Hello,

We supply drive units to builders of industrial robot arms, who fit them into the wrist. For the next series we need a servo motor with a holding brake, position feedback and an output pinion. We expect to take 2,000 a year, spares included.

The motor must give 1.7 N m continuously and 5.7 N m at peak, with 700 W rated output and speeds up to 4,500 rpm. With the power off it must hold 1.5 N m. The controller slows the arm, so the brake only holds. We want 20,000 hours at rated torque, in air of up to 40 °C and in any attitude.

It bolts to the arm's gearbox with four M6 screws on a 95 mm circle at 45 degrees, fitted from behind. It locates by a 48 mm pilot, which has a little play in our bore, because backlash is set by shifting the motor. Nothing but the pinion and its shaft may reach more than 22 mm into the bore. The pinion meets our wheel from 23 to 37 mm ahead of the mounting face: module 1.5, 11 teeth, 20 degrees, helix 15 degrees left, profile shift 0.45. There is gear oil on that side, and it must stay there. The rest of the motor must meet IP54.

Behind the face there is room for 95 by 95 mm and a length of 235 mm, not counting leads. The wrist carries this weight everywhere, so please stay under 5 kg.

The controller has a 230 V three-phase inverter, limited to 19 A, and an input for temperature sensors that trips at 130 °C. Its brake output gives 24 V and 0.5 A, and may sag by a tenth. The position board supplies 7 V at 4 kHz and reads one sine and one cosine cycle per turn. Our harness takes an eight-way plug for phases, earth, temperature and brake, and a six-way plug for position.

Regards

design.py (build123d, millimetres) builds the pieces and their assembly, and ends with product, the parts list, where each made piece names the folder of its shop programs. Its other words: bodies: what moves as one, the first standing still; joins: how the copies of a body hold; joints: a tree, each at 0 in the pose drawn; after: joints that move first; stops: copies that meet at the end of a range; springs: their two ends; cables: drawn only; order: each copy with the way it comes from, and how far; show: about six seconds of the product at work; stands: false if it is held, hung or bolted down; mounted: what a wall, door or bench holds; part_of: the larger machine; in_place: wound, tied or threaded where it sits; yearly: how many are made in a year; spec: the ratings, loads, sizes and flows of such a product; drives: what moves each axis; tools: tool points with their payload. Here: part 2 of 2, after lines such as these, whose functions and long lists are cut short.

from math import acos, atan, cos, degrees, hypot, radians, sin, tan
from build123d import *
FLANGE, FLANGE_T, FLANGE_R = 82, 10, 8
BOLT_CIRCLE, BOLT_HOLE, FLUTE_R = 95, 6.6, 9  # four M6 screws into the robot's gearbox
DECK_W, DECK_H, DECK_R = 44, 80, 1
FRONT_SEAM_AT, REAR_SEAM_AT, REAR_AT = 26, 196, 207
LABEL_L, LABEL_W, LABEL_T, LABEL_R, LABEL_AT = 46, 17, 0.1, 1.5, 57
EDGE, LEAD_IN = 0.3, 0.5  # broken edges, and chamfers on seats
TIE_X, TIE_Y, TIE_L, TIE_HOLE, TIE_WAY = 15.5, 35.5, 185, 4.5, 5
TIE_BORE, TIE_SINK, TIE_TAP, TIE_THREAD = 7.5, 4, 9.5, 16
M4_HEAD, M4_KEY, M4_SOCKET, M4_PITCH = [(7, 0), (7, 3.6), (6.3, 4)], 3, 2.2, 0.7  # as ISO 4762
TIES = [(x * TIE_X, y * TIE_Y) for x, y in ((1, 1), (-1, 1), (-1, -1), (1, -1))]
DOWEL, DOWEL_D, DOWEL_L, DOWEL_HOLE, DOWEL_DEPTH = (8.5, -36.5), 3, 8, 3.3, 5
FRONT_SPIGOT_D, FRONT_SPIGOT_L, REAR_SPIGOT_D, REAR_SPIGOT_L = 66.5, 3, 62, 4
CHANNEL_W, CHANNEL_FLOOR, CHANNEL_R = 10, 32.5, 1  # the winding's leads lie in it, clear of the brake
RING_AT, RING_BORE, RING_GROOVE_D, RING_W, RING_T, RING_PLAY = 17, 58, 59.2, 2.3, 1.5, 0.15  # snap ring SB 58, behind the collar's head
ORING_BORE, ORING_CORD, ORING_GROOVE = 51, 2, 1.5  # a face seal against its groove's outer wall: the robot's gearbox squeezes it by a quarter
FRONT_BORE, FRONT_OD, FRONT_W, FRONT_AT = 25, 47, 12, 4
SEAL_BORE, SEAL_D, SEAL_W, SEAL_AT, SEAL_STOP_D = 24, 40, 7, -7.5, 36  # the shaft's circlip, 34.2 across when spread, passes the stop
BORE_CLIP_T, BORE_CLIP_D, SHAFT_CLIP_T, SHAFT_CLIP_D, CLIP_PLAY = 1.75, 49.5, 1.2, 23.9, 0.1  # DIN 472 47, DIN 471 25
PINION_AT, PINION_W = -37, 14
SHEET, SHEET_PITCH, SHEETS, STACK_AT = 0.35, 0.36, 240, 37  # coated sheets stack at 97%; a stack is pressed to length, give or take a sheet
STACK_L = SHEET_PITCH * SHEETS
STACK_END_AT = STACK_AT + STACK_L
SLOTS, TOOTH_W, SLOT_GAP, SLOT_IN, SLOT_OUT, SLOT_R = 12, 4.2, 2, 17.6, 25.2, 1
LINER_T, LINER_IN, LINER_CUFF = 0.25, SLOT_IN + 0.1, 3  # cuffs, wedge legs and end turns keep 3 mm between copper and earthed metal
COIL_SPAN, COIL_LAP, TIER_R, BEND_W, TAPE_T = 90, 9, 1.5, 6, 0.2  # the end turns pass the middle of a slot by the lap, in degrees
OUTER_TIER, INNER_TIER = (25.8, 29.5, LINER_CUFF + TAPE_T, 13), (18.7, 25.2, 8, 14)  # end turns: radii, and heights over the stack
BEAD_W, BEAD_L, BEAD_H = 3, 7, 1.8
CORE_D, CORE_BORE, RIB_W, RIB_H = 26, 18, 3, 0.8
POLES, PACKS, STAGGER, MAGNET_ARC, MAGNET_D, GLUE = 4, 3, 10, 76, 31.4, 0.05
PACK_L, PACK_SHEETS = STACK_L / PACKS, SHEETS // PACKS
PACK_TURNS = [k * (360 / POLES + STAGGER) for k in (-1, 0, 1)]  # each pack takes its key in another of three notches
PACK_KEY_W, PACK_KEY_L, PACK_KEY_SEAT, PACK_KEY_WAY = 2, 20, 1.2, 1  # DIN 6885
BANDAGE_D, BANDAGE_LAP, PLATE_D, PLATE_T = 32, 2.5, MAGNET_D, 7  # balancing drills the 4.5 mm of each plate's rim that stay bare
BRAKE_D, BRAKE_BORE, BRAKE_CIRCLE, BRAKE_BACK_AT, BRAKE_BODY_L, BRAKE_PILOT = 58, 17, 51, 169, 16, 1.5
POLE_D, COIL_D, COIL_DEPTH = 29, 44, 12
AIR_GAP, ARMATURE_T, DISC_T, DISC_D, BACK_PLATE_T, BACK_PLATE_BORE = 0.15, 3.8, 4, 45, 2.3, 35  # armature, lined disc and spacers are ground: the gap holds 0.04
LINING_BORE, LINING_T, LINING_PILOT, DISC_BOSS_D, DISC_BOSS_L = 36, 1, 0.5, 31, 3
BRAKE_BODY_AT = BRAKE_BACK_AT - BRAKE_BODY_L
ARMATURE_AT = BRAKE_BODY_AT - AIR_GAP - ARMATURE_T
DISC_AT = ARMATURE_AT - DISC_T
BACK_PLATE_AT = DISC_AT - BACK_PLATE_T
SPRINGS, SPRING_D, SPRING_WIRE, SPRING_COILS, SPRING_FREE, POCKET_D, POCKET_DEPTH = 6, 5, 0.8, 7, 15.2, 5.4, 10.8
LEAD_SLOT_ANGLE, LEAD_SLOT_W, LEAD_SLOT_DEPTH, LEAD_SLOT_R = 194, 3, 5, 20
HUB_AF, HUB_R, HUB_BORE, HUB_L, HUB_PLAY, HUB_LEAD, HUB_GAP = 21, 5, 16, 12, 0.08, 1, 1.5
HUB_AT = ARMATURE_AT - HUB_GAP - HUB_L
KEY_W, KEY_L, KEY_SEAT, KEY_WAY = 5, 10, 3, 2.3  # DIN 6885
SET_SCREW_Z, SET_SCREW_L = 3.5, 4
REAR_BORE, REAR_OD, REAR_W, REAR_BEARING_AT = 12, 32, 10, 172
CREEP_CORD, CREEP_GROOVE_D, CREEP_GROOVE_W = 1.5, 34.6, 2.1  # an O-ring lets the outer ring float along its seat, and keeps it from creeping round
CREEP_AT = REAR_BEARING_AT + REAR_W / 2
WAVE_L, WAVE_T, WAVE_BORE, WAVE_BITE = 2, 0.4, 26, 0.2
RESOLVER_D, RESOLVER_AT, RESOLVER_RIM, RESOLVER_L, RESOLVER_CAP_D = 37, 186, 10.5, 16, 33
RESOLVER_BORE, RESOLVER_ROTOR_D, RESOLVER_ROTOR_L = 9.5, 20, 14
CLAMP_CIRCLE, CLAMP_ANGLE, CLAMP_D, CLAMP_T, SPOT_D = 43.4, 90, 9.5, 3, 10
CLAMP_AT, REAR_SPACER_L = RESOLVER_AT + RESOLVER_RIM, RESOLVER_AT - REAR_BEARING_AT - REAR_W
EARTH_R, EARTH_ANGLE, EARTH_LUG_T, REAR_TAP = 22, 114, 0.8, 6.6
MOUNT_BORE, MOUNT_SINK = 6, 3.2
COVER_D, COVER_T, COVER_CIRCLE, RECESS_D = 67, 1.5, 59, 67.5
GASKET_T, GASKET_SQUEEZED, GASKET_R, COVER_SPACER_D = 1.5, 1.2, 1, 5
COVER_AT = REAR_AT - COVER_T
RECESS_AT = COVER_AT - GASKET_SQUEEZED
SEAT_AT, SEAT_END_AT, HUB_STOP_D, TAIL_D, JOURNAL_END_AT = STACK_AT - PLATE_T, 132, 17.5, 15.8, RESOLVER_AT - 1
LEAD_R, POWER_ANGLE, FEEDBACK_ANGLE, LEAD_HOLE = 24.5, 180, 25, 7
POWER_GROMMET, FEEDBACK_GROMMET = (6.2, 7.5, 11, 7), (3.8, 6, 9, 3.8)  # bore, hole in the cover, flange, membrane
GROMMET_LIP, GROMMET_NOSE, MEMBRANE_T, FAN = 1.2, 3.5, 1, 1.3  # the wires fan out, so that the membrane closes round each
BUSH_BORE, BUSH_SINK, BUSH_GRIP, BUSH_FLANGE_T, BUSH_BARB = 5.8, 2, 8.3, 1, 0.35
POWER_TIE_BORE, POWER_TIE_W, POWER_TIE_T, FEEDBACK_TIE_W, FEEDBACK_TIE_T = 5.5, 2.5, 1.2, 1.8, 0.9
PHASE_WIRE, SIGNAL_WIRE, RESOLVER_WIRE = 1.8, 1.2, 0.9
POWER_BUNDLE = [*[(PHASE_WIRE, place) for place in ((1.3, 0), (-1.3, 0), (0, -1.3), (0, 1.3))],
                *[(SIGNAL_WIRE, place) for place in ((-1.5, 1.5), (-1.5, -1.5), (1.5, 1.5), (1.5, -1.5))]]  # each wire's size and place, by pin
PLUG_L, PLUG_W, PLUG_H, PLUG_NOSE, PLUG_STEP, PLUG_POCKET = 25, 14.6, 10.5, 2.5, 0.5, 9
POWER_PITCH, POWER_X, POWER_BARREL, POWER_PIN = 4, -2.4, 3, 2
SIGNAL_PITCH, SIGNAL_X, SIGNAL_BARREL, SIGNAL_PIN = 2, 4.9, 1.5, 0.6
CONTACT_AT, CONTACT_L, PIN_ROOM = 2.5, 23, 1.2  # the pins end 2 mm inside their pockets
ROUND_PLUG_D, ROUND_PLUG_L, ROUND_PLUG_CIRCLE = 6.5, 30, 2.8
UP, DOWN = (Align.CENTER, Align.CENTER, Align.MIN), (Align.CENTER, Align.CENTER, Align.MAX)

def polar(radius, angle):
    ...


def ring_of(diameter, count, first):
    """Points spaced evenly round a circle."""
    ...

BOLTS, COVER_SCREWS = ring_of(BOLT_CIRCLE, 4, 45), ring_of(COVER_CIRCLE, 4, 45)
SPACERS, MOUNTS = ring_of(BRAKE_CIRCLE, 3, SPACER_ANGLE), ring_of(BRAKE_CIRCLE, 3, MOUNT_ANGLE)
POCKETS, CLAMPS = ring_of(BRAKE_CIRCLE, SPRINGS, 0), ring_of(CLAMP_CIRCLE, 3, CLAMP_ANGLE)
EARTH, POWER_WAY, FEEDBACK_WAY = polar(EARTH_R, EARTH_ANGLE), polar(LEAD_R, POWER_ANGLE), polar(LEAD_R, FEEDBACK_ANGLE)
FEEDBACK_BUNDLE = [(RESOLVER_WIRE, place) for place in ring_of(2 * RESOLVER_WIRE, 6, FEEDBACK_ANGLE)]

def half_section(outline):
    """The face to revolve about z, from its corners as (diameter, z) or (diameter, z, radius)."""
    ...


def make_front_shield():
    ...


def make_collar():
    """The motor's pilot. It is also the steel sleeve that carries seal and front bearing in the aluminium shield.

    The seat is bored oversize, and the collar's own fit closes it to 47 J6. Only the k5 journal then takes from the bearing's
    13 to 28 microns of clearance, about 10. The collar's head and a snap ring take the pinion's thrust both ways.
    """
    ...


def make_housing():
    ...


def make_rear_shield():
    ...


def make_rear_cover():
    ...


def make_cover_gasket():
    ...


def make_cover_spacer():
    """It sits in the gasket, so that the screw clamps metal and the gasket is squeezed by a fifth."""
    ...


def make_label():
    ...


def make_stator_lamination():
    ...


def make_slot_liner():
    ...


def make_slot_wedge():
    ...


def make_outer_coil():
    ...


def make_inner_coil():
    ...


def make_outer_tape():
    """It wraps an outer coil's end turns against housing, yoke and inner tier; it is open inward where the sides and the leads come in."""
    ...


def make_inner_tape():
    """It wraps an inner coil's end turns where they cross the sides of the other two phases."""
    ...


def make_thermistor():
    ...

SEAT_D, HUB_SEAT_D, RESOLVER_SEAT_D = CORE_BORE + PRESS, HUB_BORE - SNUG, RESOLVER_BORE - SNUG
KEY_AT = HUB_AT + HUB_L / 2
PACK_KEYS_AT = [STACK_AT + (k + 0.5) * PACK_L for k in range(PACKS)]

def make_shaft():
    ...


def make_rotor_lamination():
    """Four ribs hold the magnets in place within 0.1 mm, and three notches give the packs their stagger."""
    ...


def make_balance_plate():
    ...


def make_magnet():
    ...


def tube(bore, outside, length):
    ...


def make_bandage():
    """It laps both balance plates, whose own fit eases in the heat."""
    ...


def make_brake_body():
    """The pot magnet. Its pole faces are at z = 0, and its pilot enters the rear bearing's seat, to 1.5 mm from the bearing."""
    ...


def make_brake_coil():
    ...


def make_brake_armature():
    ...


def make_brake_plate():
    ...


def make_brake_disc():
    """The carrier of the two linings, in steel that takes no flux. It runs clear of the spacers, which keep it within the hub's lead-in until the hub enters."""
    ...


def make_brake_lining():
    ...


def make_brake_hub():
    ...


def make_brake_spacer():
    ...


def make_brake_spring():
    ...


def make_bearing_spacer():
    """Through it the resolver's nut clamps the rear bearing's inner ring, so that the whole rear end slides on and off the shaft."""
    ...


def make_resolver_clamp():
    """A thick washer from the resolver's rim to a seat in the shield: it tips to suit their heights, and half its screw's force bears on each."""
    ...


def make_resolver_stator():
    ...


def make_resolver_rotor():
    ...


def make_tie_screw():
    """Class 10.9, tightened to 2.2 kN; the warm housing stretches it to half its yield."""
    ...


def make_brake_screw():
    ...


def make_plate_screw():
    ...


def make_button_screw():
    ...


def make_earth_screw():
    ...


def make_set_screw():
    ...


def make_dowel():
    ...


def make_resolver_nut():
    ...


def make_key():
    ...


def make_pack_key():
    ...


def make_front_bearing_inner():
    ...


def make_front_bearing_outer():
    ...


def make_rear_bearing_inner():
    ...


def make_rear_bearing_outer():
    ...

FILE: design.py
def circlip(bore, outside, eye_circle, eye, thickness):
    """An open ring with two eyes for the pliers."""
    with BuildPart() as clip:
        with BuildSketch():
            Circle(outside / 2)
            Circle(bore / 2, mode=Mode.SUBTRACT)
            Rectangle(outside, eye, align=(Align.MIN, Align.CENTER), mode=Mode.SUBTRACT)
            with GridLocations(0, 1.5 * eye, 1, 2), Locations((eye_circle / 2, 0)):
                Circle(eye / 2)
                Circle(eye / 4, mode=Mode.SUBTRACT)
        extrude(amount=thickness)
    return clip.part


def make_bore_circlip():
    return circlip(40.7, BORE_CLIP_D, 41.7, 5, BORE_CLIP_T)


def make_shaft_circlip():
    return circlip(SHAFT_CLIP_D, 29.9, 28.4, 4.2, SHAFT_CLIP_T)


def make_snap_ring():
    with BuildPart() as ring:
        add(tube(RING_GROOVE_D - 2 * RING_W, RING_GROOVE_D, RING_T))
        Box(RING_GROOVE_D, 6, RING_T, align=(Align.MIN, Align.CENTER, Align.MIN), mode=Mode.SUBTRACT)
    return ring.part


def make_wave_spring():
    """Three waves, 3.2 high when free; they push the rear bearing forward with about 60 N."""
    rise = (WAVE_L + WAVE_BITE - WAVE_T) / 2
    inner, outer = (Edge.make_spline([Vector(*polar(d / 2, a), rise * (1 + cos(radians(3 * a)))) for a in range(0, 360, 15)], periodic=True)
                    for d in (WAVE_BORE + 0.5, REAR_OD - 0.5))
    with BuildPart() as spring:
        extrude(Face.make_surface_from_curves(inner, outer), WAVE_T, dir=(0, 0, 1))
    return spring.part


def make_shaft_seal():
    """Its open side and main lip face the gear oil; the second lip is behind it."""
    lip, heel = SEAL_BORE - 0.3, SEAL_BORE + 1.5
    with BuildPart() as seal:
        revolve(half_section([(SEAL_D - 2.4, 0), (SEAL_D + 0.2, 0), (SEAL_D + 0.2, SEAL_W - 0.6), (SEAL_D - 1, SEAL_W), (lip, SEAL_W), (lip, SEAL_W - 0.6),
                              (heel, SEAL_W - 1.6), (heel, 4), (lip, 2.2), (lip, 1.8), (heel, 0.8), (heel + 2.5, 0.8), (heel + 2.5, SEAL_W - 1.8),
                              (SEAL_D - 2.4, SEAL_W - 1.8)]), Axis.Z)
    return seal.part


def o_ring(bore, cord):
    with BuildPart() as ring:
        Torus((bore + cord) / 2, cord / 2)
    return ring.part


def make_o_ring():
    return o_ring(ORING_BORE, ORING_CORD)


def make_bearing_o_ring():
    return o_ring(REAR_OD, CREEP_CORD)


def grommet(bore, hole, flange, membrane, bundle):
    """A closed grommet whose membrane is pierced for each wire. It slides back along the leads when the cover is lifted."""
    top = COVER_T + GROMMET_NOSE
    with BuildPart() as piece:
        revolve(half_section([(bore, -GROMMET_LIP), (flange - 1, -GROMMET_LIP), (flange, 0), (hole, 0), (hole, COVER_T), (flange, COVER_T),
                              (flange, COVER_T + 1), (membrane + 1.5, top), (0, top), (0, top - MEMBRANE_T), (membrane, top - MEMBRANE_T),
                              (bore, COVER_T)]), Axis.Z)
        for d, (x, y) in bundle:
            with Locations((FAN * x, FAN * y, top)):
                Cylinder(d / 2, MEMBRANE_T, align=DOWN, mode=Mode.SUBTRACT)
    return piece.part


def make_power_grommet():
    return grommet(*POWER_GROMMET, POWER_BUNDLE)


def make_feedback_grommet():
    return grommet(*FEEDBACK_GROMMET, FEEDBACK_BUNDLE)


LUG_L, LUG_BARREL = 9, 3.2


def make_earth_lug():
    with BuildPart() as lug:
        with BuildSketch():
            Circle(2.8)
            Rectangle(LUG_L - 3, 2.4, align=(Align.MIN, Align.CENTER))
            Circle(1.6, mode=Mode.SUBTRACT)
        extrude(amount=EARTH_LUG_T)
        with Locations(Location((LUG_L - 2.25, 0, LUG_BARREL / 2 + 0.1), (0, 90, 0))):
            Cylinder(LUG_BARREL / 2, 4.5)
    return lug.part


def make_lead_bush():
    """A snap bush: its slit, barbed end springs out in a seat below the floor of the wiring chamber."""
    shank, top = LEAD_HOLE - 0.1, BUSH_GRIP + 1.4
    with BuildPart() as piece:
        revolve(half_section([(BUSH_BORE, -BUSH_FLANGE_T), (LEAD_HOLE + 1, -BUSH_FLANGE_T), (LEAD_HOLE + 1, 0), (shank, 0), (shank, BUSH_GRIP),
                              (LEAD_HOLE + 2 * BUSH_BARB, BUSH_GRIP), (LEAD_HOLE - LEAD_IN, top), (BUSH_BORE, top)]), Axis.Z)
        with Locations((0, 0, top)), PolarLocations(0, 2, 45, 180):
            Box(2 * LEAD_HOLE, 1.2, BUSH_GRIP / 2, align=DOWN, mode=Mode.SUBTRACT)
    return piece.part


def cable_tie(bundle, width, thickness):
    """Drawn tight round all the leads of a bundle, it bears on their grommet when they are pulled, and can't pass the cover's hole."""
    with BuildPart() as tie:
        add(tube(bundle, bundle + 2 * thickness, width))
        with Locations((0, bundle / 2 + 2, 0)):
            Box(width + 1.5, 3.4, width, align=UP)
    return tie.part


def make_power_tie():
    return cable_tie(POWER_TIE_BORE, POWER_TIE_W, POWER_TIE_T)


def make_feedback_tie():
    return cable_tie(3 * RESOLVER_WIRE + 0.1, FEEDBACK_TIE_W, FEEDBACK_TIE_T)


# ---------------------------------------------------------------- plugs

POWER_WAYS = [(POWER_X + x * POWER_PITCH / 2, y * POWER_PITCH / 2) for x, y in ((1, 1), (-1, 1), (1, -1), (-1, -1))]
SIGNAL_WAYS = [(SIGNAL_X, y * SIGNAL_PITCH) for y in (1.5, 0.5, -0.5, -1.5)]
PLUG_WAYS = POWER_WAYS + SIGNAL_WAYS
ROUND_PLUG_WAYS = ring_of(ROUND_PLUG_CIRCLE, 6, 180)


def make_power_plug():
    """A pocket for each phase and for earth, and behind a barrier one for the four low-voltage pins: 6 mm or more of air and surface part them.

    The wires enter at z = 0, and the latch lies along one side.
    """
    side, end = PLUG_W / 2, PLUG_L + PLUG_NOSE
    with BuildPart() as plug:
        Box(PLUG_W, PLUG_H, PLUG_L, align=UP)
        Box(PLUG_W - 2 * PLUG_STEP, PLUG_H - 2 * PLUG_STEP, end, align=UP)
        fillet(plug.edges().filter_by(Axis.Z), 0.8)
        with BuildSketch(Plane.XZ):
            Polygon((side - 1, 1), (side + 2.2, 1), (side + 2.2, 10), (side + 1.7, 14.5), (side + 2.6, 19), (side + 2.6, PLUG_L), (side + 1.7, end),
                    (side + 0.2, end), (side + 0.2, PLUG_L + 1), (side + 0.7, PLUG_L + 1), (side + 0.7, 12), (side - 1, 12), align=None)
            Polygon((1 - side, 0), (1 - side, 3), (-side, 3), (-side - 1.3, 1.5), (-side - 1.3, 0), align=None)
        extrude(amount=PLUG_H / 2 - 1, both=True)
        with BuildSketch(Plane.XY.offset(end)):
            with Locations(*POWER_WAYS):
                Rectangle(POWER_PIN + PIN_ROOM, POWER_PIN + PIN_ROOM)
            with Locations((SIGNAL_X, 0)):
                Rectangle(SIGNAL_PIN + PIN_ROOM, 3 * SIGNAL_PITCH + SIGNAL_PIN + PIN_ROOM)
        extrude(amount=-PLUG_POCKET, mode=Mode.SUBTRACT)
        for ways, barrel in ((POWER_WAYS, POWER_BARREL), (SIGNAL_WAYS, SIGNAL_BARREL)):
            with Locations(*ways):
                Cylinder(barrel / 2, end - PLUG_POCKET, align=UP, mode=Mode.SUBTRACT)
    return plug.part


def crimp_contact(barrel, pin):
    neck = CONTACT_L - PLUG_POCKET
    with BuildPart() as contact:
        revolve(half_section([(0, 0), (barrel, 0), (barrel, neck), (pin, neck + 1), (pin, CONTACT_L - pin / 2), (0, CONTACT_L)]), Axis.Z)
    return contact.part


def make_power_contact():
    return crimp_contact(POWER_BARREL, POWER_PIN)


def make_signal_contact():
    return crimp_contact(SIGNAL_BARREL, SIGNAL_PIN)


def make_feedback_plug():
    """A slim six-way plug in a black boot."""
    with BuildPart() as plug:
        revolve(half_section([(0, 0), (ROUND_PLUG_D - 1, 0), (ROUND_PLUG_D, 10), (ROUND_PLUG_D, ROUND_PLUG_L - 0.6), (ROUND_PLUG_D - 0.8, ROUND_PLUG_L),
                              (ROUND_PLUG_D - 1.8, ROUND_PLUG_L), (ROUND_PLUG_D - 1.8, ROUND_PLUG_L - 5), (0, ROUND_PLUG_L - 5)]), Axis.Z)
        with Locations((0, ROUND_PLUG_D / 2 - 0.9, ROUND_PLUG_L)):  # key
            Box(0.8, 0.8, 5, align=DOWN)
        with Locations(*ROUND_PLUG_WAYS):
            Cylinder(0.5, ROUND_PLUG_L - 5, align=UP, mode=Mode.SUBTRACT)
    return plug.part


def make_feedback_contact():
    with BuildPart() as contact:
        revolve(half_section([(0, 0), (1, 0), (1, 18), (0.5, 18.5), (0.5, 22), (0, 22.4)]), Axis.Z)
    return contact.part


# ---------------------------------------------------------------- places

AXIS_HEIGHT = FLANGE / 2
MOTOR = Location(Plane((0, 0, AXIS_HEIGHT), x_dir=(0, 1, 0), z_dir=(1, 0, 0)))
POWER_PLUG = Location(Plane((245.5, -30.5, PLUG_H / 2), x_dir=(*polar(1, 49), 0), z_dir=(*polar(1, -41), 0)))
FEEDBACK_PLUG = Location(Plane((250, 70, ROUND_PLUG_D / 2), x_dir=(*polar(1, -22), 0), z_dir=(*polar(1, -112), 0)))
EARTH_LUG_TURN = EARTH_ANGLE + 102


def at(station, spot=(0, 0), turn=0, flip=False):
    """A place on the motor: a station on its axis, a spot across it, and a turn about the piece's own z."""
    return MOTOR * Location((*spot, station), (180 * flip, 0, turn))


def point(spot, station):
    return tuple(at(station, spot).position)


# ---------------------------------------------------------------- wiring

AXIAL = (1, 0, 0)


def way_point(radius, angle, station, out=0, round_=0, back=0):
    """A point of a wire inside the motor, and its heading: outward, round the axis and toward the rear."""
    (rx, ry), (tx, ty) = polar(out, angle), polar(round_, angle + 90)
    return point(polar(radius, angle), station), (back, rx + tx, ry + ty)


def laced(start, end, steps):
    """A wire that is laced round the end turns, from one (radius, angle, station) to another."""
    sense = 1 if end[1] > start[1] else -1
    return [way_point(*[a + (b - a) * k / steps for a, b in zip(start, end)], round_=sense) for k in range(steps + 1)]


def strand(centre_line, across, up):
    """One wire of a bundle: it keeps its place in the bundle's section as the bundle bends."""
    side, last, points = Vector(0, 1, 0), Vector(AXIAL), []
    for spot, heading in centre_line:
        heading = Vector(heading).normalized()
        side -= (last + heading) * (side.dot(heading) / (1 + last.dot(heading)))
        points.append((tuple(Vector(spot) + side * across + heading.cross(side) * up), tuple(heading)))
        last = heading
    return points


def into_plug(plug, way):
    """The last stretch of a wire, straight into its contact."""
    heading = tuple(Plane(plug).z_dir)
    return [(tuple((plug * Pos(*way, z)).position), heading) for z in (-1, CONTACT_AT)]


def wire(d, finish, points):
    return {"d": d, "finish": finish, "through": [["frame", list(p), list(Vector(h).normalized())] for p, h in points]}


OUTER_R, OUTER_TOP = OUTER_TIER[0] + 1.2, STACK_END_AT + OUTER_TIER[3]
INNER_R, INNER_TOP = sum(INNER_TIER[:2]) / 2, STACK_END_AT + INNER_TIER[3]
PASS_R, CHANNEL_LEAD_R = (BRAKE_D + REAR_SPIGOT_D) / 4, CHANNEL_FLOOR - 1  # between brake and housing, and in the housing's channel
BEAD_ANGLES = [120 * k + 180 + COIL_SPAN / 2 for k in range(3)]  # one on the inner coil of each phase
BEADS = [at(INNER_TOP + TAPE_T, polar(INNER_R, angle), angle) for angle in BEAD_ANGLES]

POWER_TIE_AT = COVER_AT - GROMMET_LIP - POWER_TIE_W
POWER_INSIDE = [(point(POWER_WAY, station), AXIAL) for station in (RESOLVER_AT - BUSH_FLANGE_T - 1, POWER_TIE_AT + 1)]
POWER_OUTSIDE = [(point(POWER_WAY, REAR_AT + GROMMET_NOSE), AXIAL), ((220.5, -26, 33), (0.45, 0, -0.9)), ((228, -22, 18), (0.55, 0.15, -0.8))]
FEEDBACK_TIE_AT, FEEDBACK_BEND = COVER_AT - GROMMET_LIP - FEEDBACK_TIE_W, 4
FEEDBACK_INSIDE = [(point(FEEDBACK_WAY, station), AXIAL) for station in (FEEDBACK_TIE_AT, FEEDBACK_TIE_AT + FEEDBACK_TIE_W)]
FEEDBACK_OUTSIDE = [(point(FEEDBACK_WAY, REAR_AT + 1), AXIAL), (point(FEEDBACK_WAY, REAR_AT + GROMMET_NOSE), AXIAL), ((216.5, 26.2, 53.8), (0.6, 0.7, 0.4)),
                    ((221.5, 33, 57.5), (0.3, 0.85, 0.45)), ((223.5, 42, 60), (0.3, 1, 0)), ((230, 50, 54), (0.5, 0.5, -0.7)), ((241, 61, 35), (0.42, 0.5, -0.8)),
                    ((251, 79, 11), (0.2, 0.25, -1))]


def along_channel(angle):
    """Out of the end turns' room into the housing's channel, and along it past the brake."""
    return [way_point(r, angle, station, back=1) for r, station in ((PASS_R + 0.2, DISC_AT), (CHANNEL_LEAD_R, BRAKE_BODY_AT), (CHANNEL_LEAD_R, BRAKE_BACK_AT - 3))]


def power_wire(pin, finish, start, bush=True):
    """From its start in the motor, through the bush, the tie and the grommet, to its pin in the power plug."""
    d, (x, y) = POWER_BUNDLE[pin - 1]
    bundle = strand(POWER_INSIDE if bush else POWER_INSIDE[1:], x, y) + strand(POWER_OUTSIDE, FAN * x, FAN * y)
    return wire(d, finish, start + bundle + into_plug(POWER_PLUG, PLUG_WAYS[pin - 1]))


def phase_lead(start, radius, last, passing, steps=1):
    """From an outer coil at one angle, laced round the end turns to another, and along the channel."""
    sense, height = (1 if last > start else -1), OUTER_TOP + 1.4
    return [way_point(OUTER_R, start, OUTER_TOP, round_=sense, back=0.4),
            *laced((radius, start + 22 * sense, height), (radius, last, height), steps), *along_channel(passing)]


def earth_lead():
    """It lies in a bow between its lug and the tie, so that it is the last lead to take a pull."""
    barrel = at(REAR_SEAM_AT, EARTH, EARTH_LUG_TURN) * Pos(LUG_L, 0, LUG_BARREL / 2 + 0.1)
    return [(tuple(barrel.position), tuple(Plane(barrel).x_dir)), way_point(LEAD_R - 1.5, POWER_ANGLE - 18, REAR_SEAM_AT + 1.1, out=0.25, round_=1)]


def bead_end(k, sense):
    """One end of a thermistor, and the way round the axis in which its lead leaves."""
    return tuple((BEADS[k] * Pos(0, sense * BEAD_L / 2, BEAD_H / 2)).position), tuple(Plane(BEADS[k]).y_dir * sense)


def thermistor_lead(k, sense, laces, passing):
    return [bead_end(k, sense), *[way_point(r, angle, INNER_TOP + 2.8, out=out, round_=sense) for r, angle, out in laces], *along_channel(passing)]


def thermistor_link(k):
    spot, heading = bead_end(k + 1, -1)
    middle = laced((INNER_R, BEAD_ANGLES[k] + 30, INNER_TOP + 2.3), (INNER_R, BEAD_ANGLES[k] + 90, INNER_TOP + 2.3), 2)
    return wire(SIGNAL_WIRE, PALE, [bead_end(k, 1), *middle, (spot, tuple(-Vector(heading)))])


def brake_lead(aside):
    """Out of the back of the coil, through the slot in the brake's body."""
    return [way_point(r, LEAD_SLOT_ANGLE + aside, station, back=1) for r, station in ((COIL_D / 2 - 0.8, BRAKE_BODY_AT + COIL_DEPTH), (COIL_D / 2 - 0.5, BRAKE_BACK_AT))]


def resolver_wire(k, finish):
    """From the side of the resolver, through the grommet, round its loop to the feedback plug."""
    d, (x, y) = FEEDBACK_BUNDLE[k]
    outward, sideways = polar(d, 60 * k)
    start = [way_point(r, FEEDBACK_ANGLE + degrees(sideways / r), FEEDBACK_TIE_AT - FEEDBACK_BEND - outward, out=1)
             for r in (RESOLVER_CAP_D / 2, LEAD_R - FEEDBACK_BEND)]
    bundle = strand(FEEDBACK_INSIDE, x, y) + strand(FEEDBACK_OUTSIDE, FAN * x, FAN * y)
    return wire(d, finish, start + bundle + into_plug(FEEDBACK_PLUG, ROUND_PLUG_WAYS[k]))


def link(start, end, top):
    """A sleeved length of the winding's own wire, from one coil's (radius, angle, station) to another's."""
    lift = 15
    middle = laced((start[0], start[1] + lift, top), (end[0], end[1] - lift, top), 2)
    return wire(1, "#b5651d plastic", [way_point(*start, round_=1, back=0.4), *middle, way_point(*end, round_=1, back=-0.4)])


PALE, STRAW = "#f4f1e4 plastic", "#f0e6a8 plastic"

# Supply rails, all from the robot's controller, which also fuses them; the motor has no board.
#   Inverter, three phases, 230 V, 3.8 A rated and 19 A peak: power pins 1 to 3 (20 A for good), 1 mm2 class H, to the coils U, V and W in star.
#   Protective earth: power pin 4, 1 mm2, to its own screw in the rear shield; bare joint faces bond housing, front shield and cover to it.
#   Thermistor input, 2.5 V, 2 mA: power pins 5 and 6, 0.25 mm2, to three PTCs in series, one on each phase; they trip the inverter at 130 C.
#   Brake output, 24 V, 0.5 A: power pins 7 (+) and 8 (0 V), 0.25 mm2. The robot's stop circuit cuts it and the inverter, and the springs close the brake.
#   Measuring board, 7 V at 4 kHz, 50 mA: feedback pins 1 and 2 excite the resolver, 3 and 4 return its sine, 5 and 6 its cosine.
CABLES = [
    power_wire(1, STRAW, phase_lead(0, PASS_R - 0.2, 160, 176, 5)),
    power_wire(2, PALE, phase_lead(120, OUTER_R + 0.6, 162, 180)),
    power_wire(3, STRAW, phase_lead(240, PASS_R - 0.6, 200, 184)),
    power_wire(4, "#cfe08a plastic", earth_lead(), bush=False),
    power_wire(5, PALE, thermistor_lead(2, 1, [(INNER_R + 2, 135, 0.4), (PASS_R - 0.5, 160, 0.2)], 173)),
    power_wire(6, PALE, thermistor_lead(0, -1, [(PASS_R - 1.5, 198, 0.6)], 187)),
    power_wire(7, "#e8c0b0 plastic", brake_lead(-1.8)),
    power_wire(8, PALE, brake_lead(1.8)),
    *[thermistor_link(k) for k in range(2)],
    *[resolver_wire(k, f"{colour} plastic") for k, colour in enumerate(("#6a1428", "#141418", "#8a1a22", "#141418", "#2a2030", "#1a2050"))],
    *[link((OUTER_R, 120 * k + 90, OUTER_TOP), (INNER_R, 120 * k + 180, INNER_TOP), INNER_TOP + 1) for k in range(3)],  # each phase's two coils in series
    *[link((INNER_R - 2.2, a, INNER_TOP), (INNER_R - 2.2, a + 120, INNER_TOP), INNER_TOP + 1) for a in (-90, 30)],  # the star point
]

SLOT_ANGLES = [360 * k / SLOTS for k in range(SLOTS)]
SHEETS_AT = [STACK_AT + (k + 0.5) * SHEET_PITCH - SHEET / 2 for k in range(SHEETS)]
MAGNET_PLACES = [(STACK_AT + pack * PACK_L, turn + 360 * k / POLES) for pack, turn in enumerate(PACK_TURNS) for k in range(POLES)]  # station, middle


def coil_ends(first):
    """Both ends of the three coils of a tier."""
    return [place for k in range(3) for turn in [first + 120 * k] for place in (at(STACK_AT, turn=-turn - COIL_SPAN, flip=True), at(STACK_END_AT, turn=turn))]


if __name__ == "__main__":
    stator_lamination, rotor_lamination, liner, wedge = make_stator_lamination(), make_rotor_lamination(), make_slot_liner(), make_slot_wedge()
    outer_coil, inner_coil, magnet, balance_plate = make_outer_coil(), make_inner_coil(), make_magnet(), make_balance_plate()
    spacer, spring, clamp, dowel = make_brake_spacer(), make_brake_spring(), make_resolver_clamp(), make_dowel()
    tie_screw, brake_screw, plate_screw, button = make_tie_screw(), make_brake_screw(), make_plate_screw(), make_button_screw()
    power_contact, signal_contact, feedback_contact = make_power_contact(), make_signal_contact(), make_feedback_contact()
    outer_tape, inner_tape, thermistor, pack_key = make_outer_tape(), make_inner_tape(), make_thermistor(), make_pack_key()
    lining, cover_spacer = make_brake_lining(), make_cover_spacer()
    assembly = Compound(children=[
        at(FRONT_SEAM_AT) * make_housing(),  # Housing-1
        at(0) * make_front_shield(),  # Front shield-1
        at(0) * make_collar(),  # Collar-1
        at(RING_AT) * make_snap_ring(),  # Snap ring-1
        at(REAR_SEAM_AT) * make_rear_shield(),  # Rear shield-1
        *[at(seam - DOWEL_L / 2, DOWEL) * dowel for seam in (FRONT_SEAM_AT, REAR_SEAM_AT)],  # Dowel
        *[at(REAR_AT - TIE_SINK, spot) * tie_screw for spot in TIES],  # Tie screw
        at(COVER_AT - GASKET_T) * make_cover_gasket(),  # Cover gasket-1
        *[at(RECESS_AT, spot) * cover_spacer for spot in COVER_SCREWS],  # Cover spacer
        at(COVER_AT) * make_rear_cover(),  # Rear cover-1
        *[at(REAR_AT, spot) * button for spot in COVER_SCREWS],  # Cover screw
        Pos(LABEL_AT + LABEL_L / 2, 0, AXIS_HEIGHT + DECK_H / 2) * make_label(),  # Label-1
        at(ORING_GROOVE - ORING_CORD / 2) * make_o_ring(),  # O-ring-1
        at(SEAL_AT) * make_shaft_seal(),  # Shaft seal-1
        at(FRONT_AT) * make_front_bearing_outer(),  # Front bearing outer-1
        at(FRONT_AT) * make_front_bearing_inner(),  # Front bearing inner-1
        at(FRONT_AT + FRONT_W) * make_bore_circlip(),  # Bore circlip-1
        at(FRONT_AT - SHAFT_CLIP_T) * make_shaft_circlip(),  # Shaft circlip-1
        at(REAR_BEARING_AT) * make_rear_bearing_outer(),  # Rear bearing outer-1
        at(REAR_BEARING_AT) * make_rear_bearing_inner(),  # Rear bearing inner-1
        at(CREEP_AT) * make_bearing_o_ring(),  # Bearing O-ring-1
        at(REAR_BEARING_AT + REAR_W) * make_bearing_spacer(),  # Bearing spacer-1
        at(REAR_BEARING_AT + REAR_W - WAVE_BITE) * make_wave_spring(),  # Wave spring-1
        *[at(station) * stator_lamination for station in SHEETS_AT],  # Stator lamination
        *[at(STACK_AT - LINER_CUFF, turn=a) * liner for a in SLOT_ANGLES],  # Slot liner
        *[at(STACK_AT - LINER_CUFF, turn=a) * wedge for a in SLOT_ANGLES],  # Slot wedge
        *[at(STACK_AT + STACK_L / 2, turn=120 * k) * outer_coil for k in range(3)],  # Outer coil
        *[at(STACK_AT + STACK_L / 2, turn=120 * k + 180) * inner_coil for k in range(3)],  # Inner coil
        *[place * outer_tape for place in coil_ends(0)],  # Outer tape
        *[place * inner_tape for place in coil_ends(180)],  # Inner tape
        *[place * thermistor for place in BEADS],  # Thermistor
        at(0) * make_shaft(),  # Shaft-1
        *[at(station, (CORE_BORE / 2 - PACK_KEY_SEAT, 0)) * pack_key for station in PACK_KEYS_AT],  # Pack key
        *[at(station, turn=PACK_TURNS[k // PACK_SHEETS]) * rotor_lamination for k, station in enumerate(SHEETS_AT)],  # Rotor lamination
        *[at(station) * balance_plate for station in (SEAT_AT, STACK_END_AT)],  # Balance plate
        *[at(station, turn=middle - MAGNET_ARC / 2) * magnet for station, middle in MAGNET_PLACES],  # Magnet
        at(STACK_AT - BANDAGE_LAP) * make_bandage(),  # Bandage-1
        at(KEY_AT, (HUB_BORE / 2 - KEY_SEAT, 0)) * make_key(),  # Key-1
        at(HUB_AT) * make_brake_hub(),  # Brake hub-1
        at(HUB_AT + SET_SCREW_Z, (0, HUB_SEAT_D / 2 + SET_SCREW_L)) * Rot(X=-90) * make_set_screw(),  # Set screw-1
        at(DISC_AT) * make_brake_disc(),  # Brake disc-1
        *[at(station) * lining for station in (DISC_AT, ARMATURE_AT - LINING_T)],  # Brake lining
        at(ARMATURE_AT) * make_brake_armature(),  # Brake armature-1
        at(BACK_PLATE_AT) * make_brake_plate(),  # Brake plate-1
        at(BRAKE_BODY_AT) * make_brake_body(),  # Brake body-1
        at(BRAKE_BODY_AT + 0.5) * make_brake_coil(),  # Brake coil-1
        *[at(DISC_AT, spot) * spacer for spot in SPACERS],  # Brake spacer
        *[at(ARMATURE_AT + ARMATURE_T, spot) * spring for spot in POCKETS],  # Brake spring
        *[at(BACK_PLATE_AT, spot, flip=True) * plate_screw for spot in SPACERS],  # Plate screw
        *[at(REAR_SEAM_AT - MOUNT_SINK, spot) * brake_screw for spot in MOUNTS],  # Brake screw
        at(RESOLVER_AT) * make_resolver_stator(),  # Resolver stator-1
        at(RESOLVER_AT) * make_resolver_rotor(),  # Resolver rotor-1
        at(RESOLVER_AT + RESOLVER_ROTOR_L) * make_resolver_nut(),  # Resolver nut-1
        *[at(CLAMP_AT, spot) * clamp for spot in CLAMPS],  # Resolver clamp
        *[at(CLAMP_AT + CLAMP_T, spot) * button for spot in CLAMPS],  # Clamp screw
        at(REAR_SEAM_AT, EARTH, EARTH_LUG_TURN) * make_earth_lug(),  # Earth lug-1
        at(REAR_SEAM_AT + EARTH_LUG_T, EARTH) * make_earth_screw(),  # Earth screw-1
        at(RESOLVER_AT, POWER_WAY) * make_lead_bush(),  # Lead bush-1
        at(POWER_TIE_AT, POWER_WAY, 180) * make_power_tie(),  # Power tie-1
        at(FEEDBACK_TIE_AT, FEEDBACK_WAY, FEEDBACK_ANGLE + 180) * make_feedback_tie(),  # Feedback tie-1
        at(COVER_AT, POWER_WAY) * make_power_grommet(),  # Power grommet-1
        at(COVER_AT, FEEDBACK_WAY) * make_feedback_grommet(),  # Feedback grommet-1
        POWER_PLUG * make_power_plug(),  # Power plug-1
        *[POWER_PLUG * Pos(*way, CONTACT_AT) * power_contact for way in POWER_WAYS],  # Power contact
        *[POWER_PLUG * Pos(*way, CONTACT_AT) * signal_contact for way in SIGNAL_WAYS],  # Signal contact
        FEEDBACK_PLUG * make_feedback_plug(),  # Feedback plug-1
        *[FEEDBACK_PLUG * Pos(*way, CONTACT_AT) * feedback_contact for way in ROUND_PLUG_WAYS],  # Feedback contact
    ])


def copies(name, count):
    return [f"{name}-{k + 1}" for k in range(count)]


def made(folder, material, finish, **more):
    return {"folder": folder, "material": material, "finish": finish, **more}


def bought(name, material, finish, grams, **more):
    return {"bought": name, "material": material, "finish": finish, "grams": grams, **more}


def thread(d, pitch, spot, z0, z1, male=False):
    return {"male": male, "d": d, "pitch": pitch, "from": [*spot, z0], "to": [*spot, z1]}


def put(names, way, travel):
    return {"put": [names] if isinstance(names, str) else names, "from": list(way), "travel": travel}


def radial(angle):
    return (0, *polar(1, angle))


ORANGE, FRONT, REAR, PINION = "#f5791c paint", (-1, 0, 0), AXIAL, point((0, 0), PINION_AT + PINION_W / 2)
RESOLVER = "frameless brushless resolver, size 15, one speed, 7 V 4 kHz"
POWER_CONNECTOR = "keyed hybrid plug with latch and crimp contacts: 4 shrouded of 400 V 20 A, and 4 of 50 V 3 A behind a barrier"
FEEDBACK_CONNECTOR = "keyed 6-way subminiature plug with boot and crimp contacts, 30 V 1 A"
FRONT_BEARING, REAR_BEARING = "deep-groove ball bearing 6005-2RS C3, 25 x 47 x 12", "deep-groove ball bearing 6201-2RS C3, 12 x 32 x 10"
WINDING_WIRE, PHASE_TAPE = "enamelled copper winding wire 0.75 mm, class H, 41 turns", "aramid insulating tape 0.1 mm, class H, half lapped"
STATOR_SHEETS, ROTOR_SHEETS = copies("Stator lamination", SHEETS), copies("Rotor lamination", SHEETS)
ROTOR_PACKS = [ROTOR_SHEETS[k * PACK_SHEETS:(k + 1) * PACK_SHEETS] for k in range(PACKS)]
LINERS, WEDGES, MAGNETS = copies("Slot liner", SLOTS), copies("Slot wedge", SLOTS), copies("Magnet", POLES * PACKS)
COIL_IN_SLOT = [f"{('Outer', 'Inner')[tier]} coil-{phase + 1}" for slot in range(SLOTS) for phase in range(3) for tier in range(2)
                if (slot - 4 * phase - 6 * tier) % SLOTS in (0, 3)]

product = {
    "name": "Robot wrist servo motor with pinion",
    "yearly": 2000,
    "part_of": "industrial robot arm",
    "stands": False,
    "mounted": ["Front shield-1"],

    "pieces": {
        "Housing": made("housing", "aluminium 6063-T6", ORANGE),
        "Front shield": made("front_shield", "aluminium A356", ORANGE, threads=[thread(4, M4_PITCH, spot, FRONT_SEAM_AT, FRONT_SEAM_AT - TIE_TAP) for spot in TIES]),
        "Rear shield": made("rear_shield", "aluminium A356", ORANGE),
        "Collar": made("collar", "free-cutting steel 11SMnPb30", "zinc steel"),
        "Tie screw": made("tie_screw", "bolt steel 23MnB4", "blackened steel", threads=[thread(4, M4_PITCH, (0, 0), TIE_THREAD - TIE_L, -TIE_L, True)]),
        "Rear cover": made("rear_cover", "aluminium 5052-H32", ORANGE),
        "Cover gasket": made("cover_gasket", "silicone", "black rubber"),
        "Cover spacer": made("cover_spacer", "brass C360", "brass"),
        "Label": made("label", "PET", "#f4f4f0 plastic"),
        "Stator lamination": made("stator_lamination", "electrical steel M270-35A", "steel"),
        "Slot liner": made("slot_liner", "PET", "#f2eedc plastic"),
        "Slot wedge": made("slot_wedge", "PET", "#f2eedc plastic", flexible=True),
        "Shaft": made("shaft", "case-hardening steel 16MnCr5", "blackened steel"),
        "Rotor lamination": made("rotor_lamination", "electrical steel M270-35A", "steel"),
        "Balance plate": made("balance_plate", "brass C360", "brass"),
        "Brake body": made("brake_body", "free-cutting steel 11SMnPb30", "zinc steel"),
        "Brake armature": made("brake_armature", "mild steel S235", "steel"),
        "Brake plate": made("brake_plate", "mild steel S235", "steel"),
        "Brake disc": made("brake_disc", "stainless steel 303", "steel"),
        "Brake hub": made("brake_hub", "steel C45", "steel"),
        "Brake spacer": made("brake_spacer", "free-cutting steel 11SMnPb30", "steel"),
        "Brake spring": made("brake_spring", "spring steel", "steel"),
        "Bearing spacer": made("bearing_spacer", "free-cutting steel 11SMnPb30", "steel"),
        "Resolver clamp": made("resolver_clamp", "free-cutting steel 11SMnPb30", "steel"),
        "Outer coil": bought(WINDING_WIRE + ", outer tier", "copper", "copper", 48),
        "Inner coil": bought(WINDING_WIRE + ", inner tier", "copper", "copper", 46),
        "Outer tape": bought(PHASE_TAPE + ", outer tier", "aramid paper", "#e8dcb0 plastic", 0.2),
        "Inner tape": bought(PHASE_TAPE + ", inner tier", "aramid paper", "#e8dcb0 plastic", 0.1),
        "Thermistor": bought("PTC winding thermistor 130 C, DIN 44081", "ceramic", "#2850a0 plastic", 0.2),
        "Magnet": bought("NdFeB N38UH arc magnet, nickel plated", "NdFeB", "nickel", 10.9),
        "Bandage": bought("resin-loaded glass banding tape 0.3 mm", "glass fibre", "#d8cf9a plastic", 5),
        "Brake coil": bought("self-bonded brake coil 24 V 10 W, 1150 turns of 0.224 mm", "copper", "copper", 47),
        "Brake lining": bought("moulded brake lining ring 45 x 36 x 1, dry, friction 0.35 to 0.45 up to 200 C", "friction compound", "#4a3a2a plastic", 1.1),
        "Resolver stator": bought(RESOLVER, "steel", "steel", 50),
        "Resolver rotor": bought(RESOLVER, "steel", "steel", 20),
        "Front bearing outer": bought(FRONT_BEARING, "bearing steel 100Cr6", "steel", 56),
        "Front bearing inner": bought(FRONT_BEARING, "bearing steel 100Cr6", "steel", 24),
        "Rear bearing outer": bought(REAR_BEARING, "bearing steel 100Cr6", "steel", 27),
        "Rear bearing inner": bought(REAR_BEARING, "bearing steel 100Cr6", "steel", 10),
        "Bore circlip": bought("circlip DIN 472 47 x 1.75", "spring steel", "blackened steel", 7, flexible=True),
        "Shaft circlip": bought("circlip DIN 471 25 x 1.2", "spring steel", "blackened steel", 2, flexible=True),
        "Snap ring": bought("flat wire snap ring SB 58 for bores, 2.3 x 1.5", "spring steel", "blackened steel", 4.7, flexible=True),
        "Wave spring": bought("wave spring washer for a 32 mm bearing, 3.2 free, 60 N", "spring steel", "blackened steel", 0.6, flexible=True),
        "Shaft seal": bought("double-lip radial shaft seal 24 x 40 x 7, FKM", "rubber FKM", "#3a2a24 rubber", 10),
        "O-ring": {"bought": "ORING 51x2", "material": "rubber FKM"},
        "Bearing O-ring": {"bought": "ORING 32x1.5", "material": "rubber FKM"},
        "Key": bought("parallel key DIN 6885 A 5 x 5 x 10", "steel C45", "steel", 1.8),
        "Pack key": bought("parallel key DIN 6885 A 2 x 2 x 20", "steel C45", "steel", 0.6),
        "Dowel": {"bought": "ISO2338 3x8"},
        "Set screw": {"bought": "ISO4026 M3x4"},
        "Brake screw": {"bought": "ISO4762 M3x30"},
        "Plate screw": {"bought": "ISO7380 M3x16"},
        "Cover screw": {"bought": "ISO7380 M3x8"},
        "Clamp screw": {"bought": "ISO7380 M3x8"},
        "Earth screw": {"bought": "ISO7380 M3x6"},
        "Resolver nut": {"bought": "ISO4035 M8x0.75"},
        "Earth lug": bought("crimp ring terminal M3 with lock teeth, 1 mm2", "copper", "tin", 0.5),
        "Lead bush": bought("heat-stabilised snap bush for a 7 mm hole, grip 8", "PA6", "white plastic", 0.2),
        "Power tie": bought("heat-stabilised cable tie 2.5 mm", "PA6", "white plastic", 0.2),
        "Feedback tie": bought("heat-stabilised cable tie 1.8 mm", "PA6", "white plastic", 0.1),
        "Power grommet": bought("membrane grommet for a 7.5 mm hole in 1.5 mm sheet", "rubber NBR", "black rubber", 0.4),
        "Feedback grommet": bought("membrane grommet for a 6 mm hole in 1.5 mm sheet", "rubber NBR", "black rubber", 0.3),
        "Power plug": bought(POWER_CONNECTOR, "PA6 V0", "#23262f plastic", 3),
        "Power contact": bought(POWER_CONNECTOR, "copper", "silver", 0.8),
        "Signal contact": bought(POWER_CONNECTOR, "brass C260", "gold", 0.2),
        "Feedback plug": bought(FEEDBACK_CONNECTOR, "PA6 V0", "#141418 plastic", 1),
        "Feedback contact": bought(FEEDBACK_CONNECTOR, "brass C260", "gold", 0.1),
    },
    "bodies": {
        "frame": ["Housing-1"],
        "rotor": ["Shaft-1", *ROTOR_SHEETS, *copies("Pack key", PACKS), *copies("Balance plate", 2), *MAGNETS, "Bandage-1", "Key-1", "Brake hub-1", "Set screw-1",
                  "Brake disc-1", *copies("Brake lining", 2),  # the disc also floats along the hub, by the air gap
                  "Front bearing inner-1", "Rear bearing inner-1", "Bearing spacer-1", "Shaft circlip-1", "Resolver rotor-1", "Resolver nut-1"],
        "armature": ["Brake armature-1"],
    },
    "joins": [
        ["Collar-1", "Front shield-1", "press"], ["Snap ring-1", "Front shield-1", "snap"],
        ["Dowel-1", "Front shield-1", "press"], ["Dowel-2", "Rear shield-1", "press"],
        ["Shaft seal-1", "Collar-1", "press"], ["Bore circlip-1", "Collar-1", "snap"],
        ["Front bearing outer-1", "Collar-1", "glue"],  # retaining compound, so that the thrust doesn't work it to and fro in the circlip's play
        ["Front bearing inner-1", "Shaft-1", "press"], ["Shaft circlip-1", "Shaft-1", "snap"],
        ["O-ring-1", "Front shield-1", "press"],  # it is sprung into the 54 mm bore, and drawn at its free size
        ["Label-1", "Housing-1", "glue"], ["Lead bush-1", "Rear shield-1", "snap"],
        *[[sheet, "Housing-1", "press"] for sheet in STATOR_SHEETS],  # the stack is welded along its notches and shrunk in as one
        *[[sheet, "Shaft-1", "press"] for sheet in ROTOR_SHEETS],  # each pack is baked into one by its sheets' bonding varnish
        # Lacing and dipping varnish bind coils, tapes, liners, wedges and all the laminations
        *[[piece, coil_, "glue"] for pieces in (LINERS, WEDGES) for piece, coil_ in zip(pieces, COIL_IN_SLOT)],
        *[[piece, STATOR_SHEETS[0], "glue"] for piece in LINERS],
        *[[f"{tier} tape-{k + 1}", f"{tier} coil-{k // 2 + 1}", "glue"] for tier in ("Outer", "Inner") for k in range(6)],
        *[[f"Thermistor-{k + 1}", f"Inner tape-{2 * k + 2}", "glue"] for k in range(3)],
        *[[plate, "Shaft-1", "press"] for plate in copies("Balance plate", 2)],
        *[[piece, "Bandage-1", "glue"] for piece in (*MAGNETS, *copies("Balance plate", 2))],
        *[[piece, ROTOR_PACKS[k // POLES][PACK_SHEETS // 2], "glue"] for k, piece in enumerate(MAGNETS)],  # to all under it
        ["Brake coil-1", "Brake body-1", "glue"],  # potted
        *[[piece, "Brake disc-1", "glue"] for piece in copies("Brake lining", 2)],  # hot bonded
        ["Power grommet-1", "Rear cover-1", "snap"], ["Feedback grommet-1", "Rear cover-1", "snap"],
    ],
    "joints": [
        {"name": "shaft", "type": "hinge", "on": "frame", "moves": "rotor", "at": point((0, 0), FRONT_AT + FRONT_W / 2), "axis": AXIAL, "after": {"brake": AIR_GAP}},
        {"name": "brake", "type": "slide", "on": "frame", "moves": "armature", "at": point((0, 0), ARMATURE_AT), "axis": AXIAL, "range": [0, AIR_GAP]},
    ],
    "stops": [{"joint": "brake", "at": 0, "between": ["Brake armature-1", "Brake lining-2"]},
              {"joint": "brake", "at": AIR_GAP, "between": ["Brake armature-1", "Brake body-1"]}],
    "springs": [{"copy": name, "from": ["frame", point(spot, BRAKE_BODY_AT + POCKET_DEPTH)], "to": ["armature", point(spot, ARMATURE_AT + ARMATURE_T)]}
                for name, spot in zip(copies("Brake spring", SPRINGS), POCKETS)],
    "drives": [
        {"joint": "shaft", "by": ["Outer coil-1", "Magnet-1"], "rated": 1.7, "peak": 5.7, "speed": 4500 * 6, "brake": True},  # all coils and magnets
    ],
    "tools": [{"on": "Shaft-1", "at": PINION, "payload_kg": 0}],  # it carries torque, and no payload
    "cables": CABLES,
    "order": [
        {"group": "stator", "steps": [
            {"put": STATOR_SHEETS[:1]},
            *[put(sheet, REAR, 2) for sheet in STATOR_SHEETS[1:]],
            put(LINERS, REAR, 95),
            {"put": copies("Outer coil", 3), "in_place": "wound"},
            {"put": copies("Inner coil", 3), "in_place": "wound"},
            put(WEDGES, REAR, 110),
            {"put": copies("Outer tape", 6), "in_place": "wound"},
            {"put": copies("Inner tape", 6), "in_place": "wound"},
            put(copies("Thermistor", 3), REAR, 5),
        ]},
        {"group": "wound housing", "steps": [{"put": ["Housing-1"]}, put("@stator", FRONT, 120)]},
        *[{"group": f"pack {k + 1}", "steps": [{"put": pack[:1]}, *[put(sheet, REAR, 2) for sheet in pack[1:]]]} for k, pack in enumerate(ROTOR_PACKS)],
        {"group": "rotor", "steps": [
            {"put": ["Shaft-1"]},
            put("Balance plate-1", REAR, 175),
            put(copies("Pack key", PACKS), radial(0), 10),
            *[put(f"@pack {k + 1}", REAR, 170) for k in range(PACKS)],
            put("Balance plate-2", REAR, 85),
            *[put(name, radial(middle), 10) for name, (_, middle) in zip(MAGNETS, MAGNET_PLACES)],  # they are magnetised once they are bandaged
            {"put": ["Bandage-1"], "in_place": "wound"},
            put("Key-1", radial(0), 10),
            put("Brake hub-1", REAR, 72),
            put("Set screw-1", radial(90), 8),
        ]},
        {"group": "lined disc", "steps": [{"put": ["Brake disc-1"]}, put("Brake lining-1", FRONT, 6), put("Brake lining-2", REAR, 3)]},  # then ground on both faces
        {"group": "brake", "steps": [
            {"put": ["Brake body-1"]},
            put("Brake coil-1", FRONT, 15),
            put(copies("Brake spring", SPRINGS), FRONT, 15),
            put(copies("Brake spacer", 3), FRONT, 10),
            put("Brake armature-1", FRONT, 10),
            put("@lined disc", FRONT, 10),
            put("Brake plate-1", FRONT, 6),
            put(copies("Plate screw", 3), FRONT, 20),
        ]},
        {"group": "rear end", "steps": [  # the brake's gap and release are tested on it
            {"put": ["Rear shield-1"]},
            put("Dowel-2", FRONT, 30),
            put("Lead bush-1", FRONT, 30),
            put("Bearing O-ring-1", FRONT, 12),
            put("Wave spring-1", FRONT, 18),
            put(["Rear bearing outer-1", "Rear bearing inner-1"], FRONT, 16),
            put("@brake", FRONT, 5),
            put(copies("Brake screw", 3), REAR, 45),
        ]},
        {"group": "cover", "steps": [{"put": ["Rear cover-1"]}, put(["Power grommet-1", "Feedback grommet-1"], REAR, 6)]},
        {"put": ["Front shield-1"]},
        put("Collar-1", REAR, 50),
        put("Snap ring-1", REAR, 15),
        put("Dowel-1", REAR, 10),
        put(["Front bearing outer-1", "Front bearing inner-1"], REAR, 30),
        put("Bore circlip-1", REAR, 15),
        put("@rotor", REAR, 70),
        put("Shaft circlip-1", FRONT, 45),
        put("@wound housing", REAR, 190),  # both seams get a film of sealant
        # The leads are drawn taut through the bush as it goes on; 24 V frees the disc, and the pinion is turned until the hub's square enters
        put("@rear end", REAR, 66),
        put(copies("Tie screw", 4), REAR, 190),
        put("Bearing spacer-1", REAR, 26),
        put(["Resolver stator-1", "Resolver rotor-1"], REAR, 25),
        put("Resolver nut-1", REAR, 10),
        put(copies("Resolver clamp", 3), REAR, 12),
        put(copies("Clamp screw", 3), REAR, 18),  # tightened once the resolver has been turned to zero
        put("Earth lug-1", REAR, 12),
        put("Earth screw-1", REAR, 18),
        {"put": ["Power tie-1", "Feedback tie-1"], "in_place": "tied"},
        put("Cover gasket-1", REAR, 5),
        put(copies("Cover spacer", 4), REAR, 5),
        put("@cover", REAR, 5),
        put(copies("Cover screw", 4), REAR, 10),
        put("Shaft seal-1", FRONT, 36),
        put("O-ring-1", FRONT, 40),
        put("Label-1", (0, 0, 1), 5),
        # The leads are drawn through the grommets, crimped, and their contacts pushed into the plugs one by one
        put(["Power plug-1", *copies("Power contact", 4), *copies("Signal contact", 4)], (0, 0, 1), 20),
        put(["Feedback plug-1", *copies("Feedback contact", 6)], (0, 0, 1), 20),
    ],
    "show": [
        {"move": {"brake": AIR_GAP}, "seconds": 0.4},
        {"move": {"shaft": 1080}, "seconds": 2.8},
        {"move": {"shaft": 0}, "seconds": 2.4},
        {"move": {"brake": 0}, "seconds": 0.4},
    ],
    "spec": {
        "size": [None, None, FLANGE],
        "grams": 4400,
        "volts": 230, "watts": 700, "ip": 54,
        "mates": [["Front shield-1", f"PCD {BOLT_CIRCLE}"]],
        "loads": [{"joint": "shaft", "newton_metres": 5.7},
                  {"on": "Shaft-1", "newtons": 720, "way": [0, 0, -1], "at": PINION},  # the tooth force at peak torque
                  {"on": "Shaft-1", "newtons": 180, "way": [1, 0, 0], "at": PINION}],  # and its thrust
    },
}
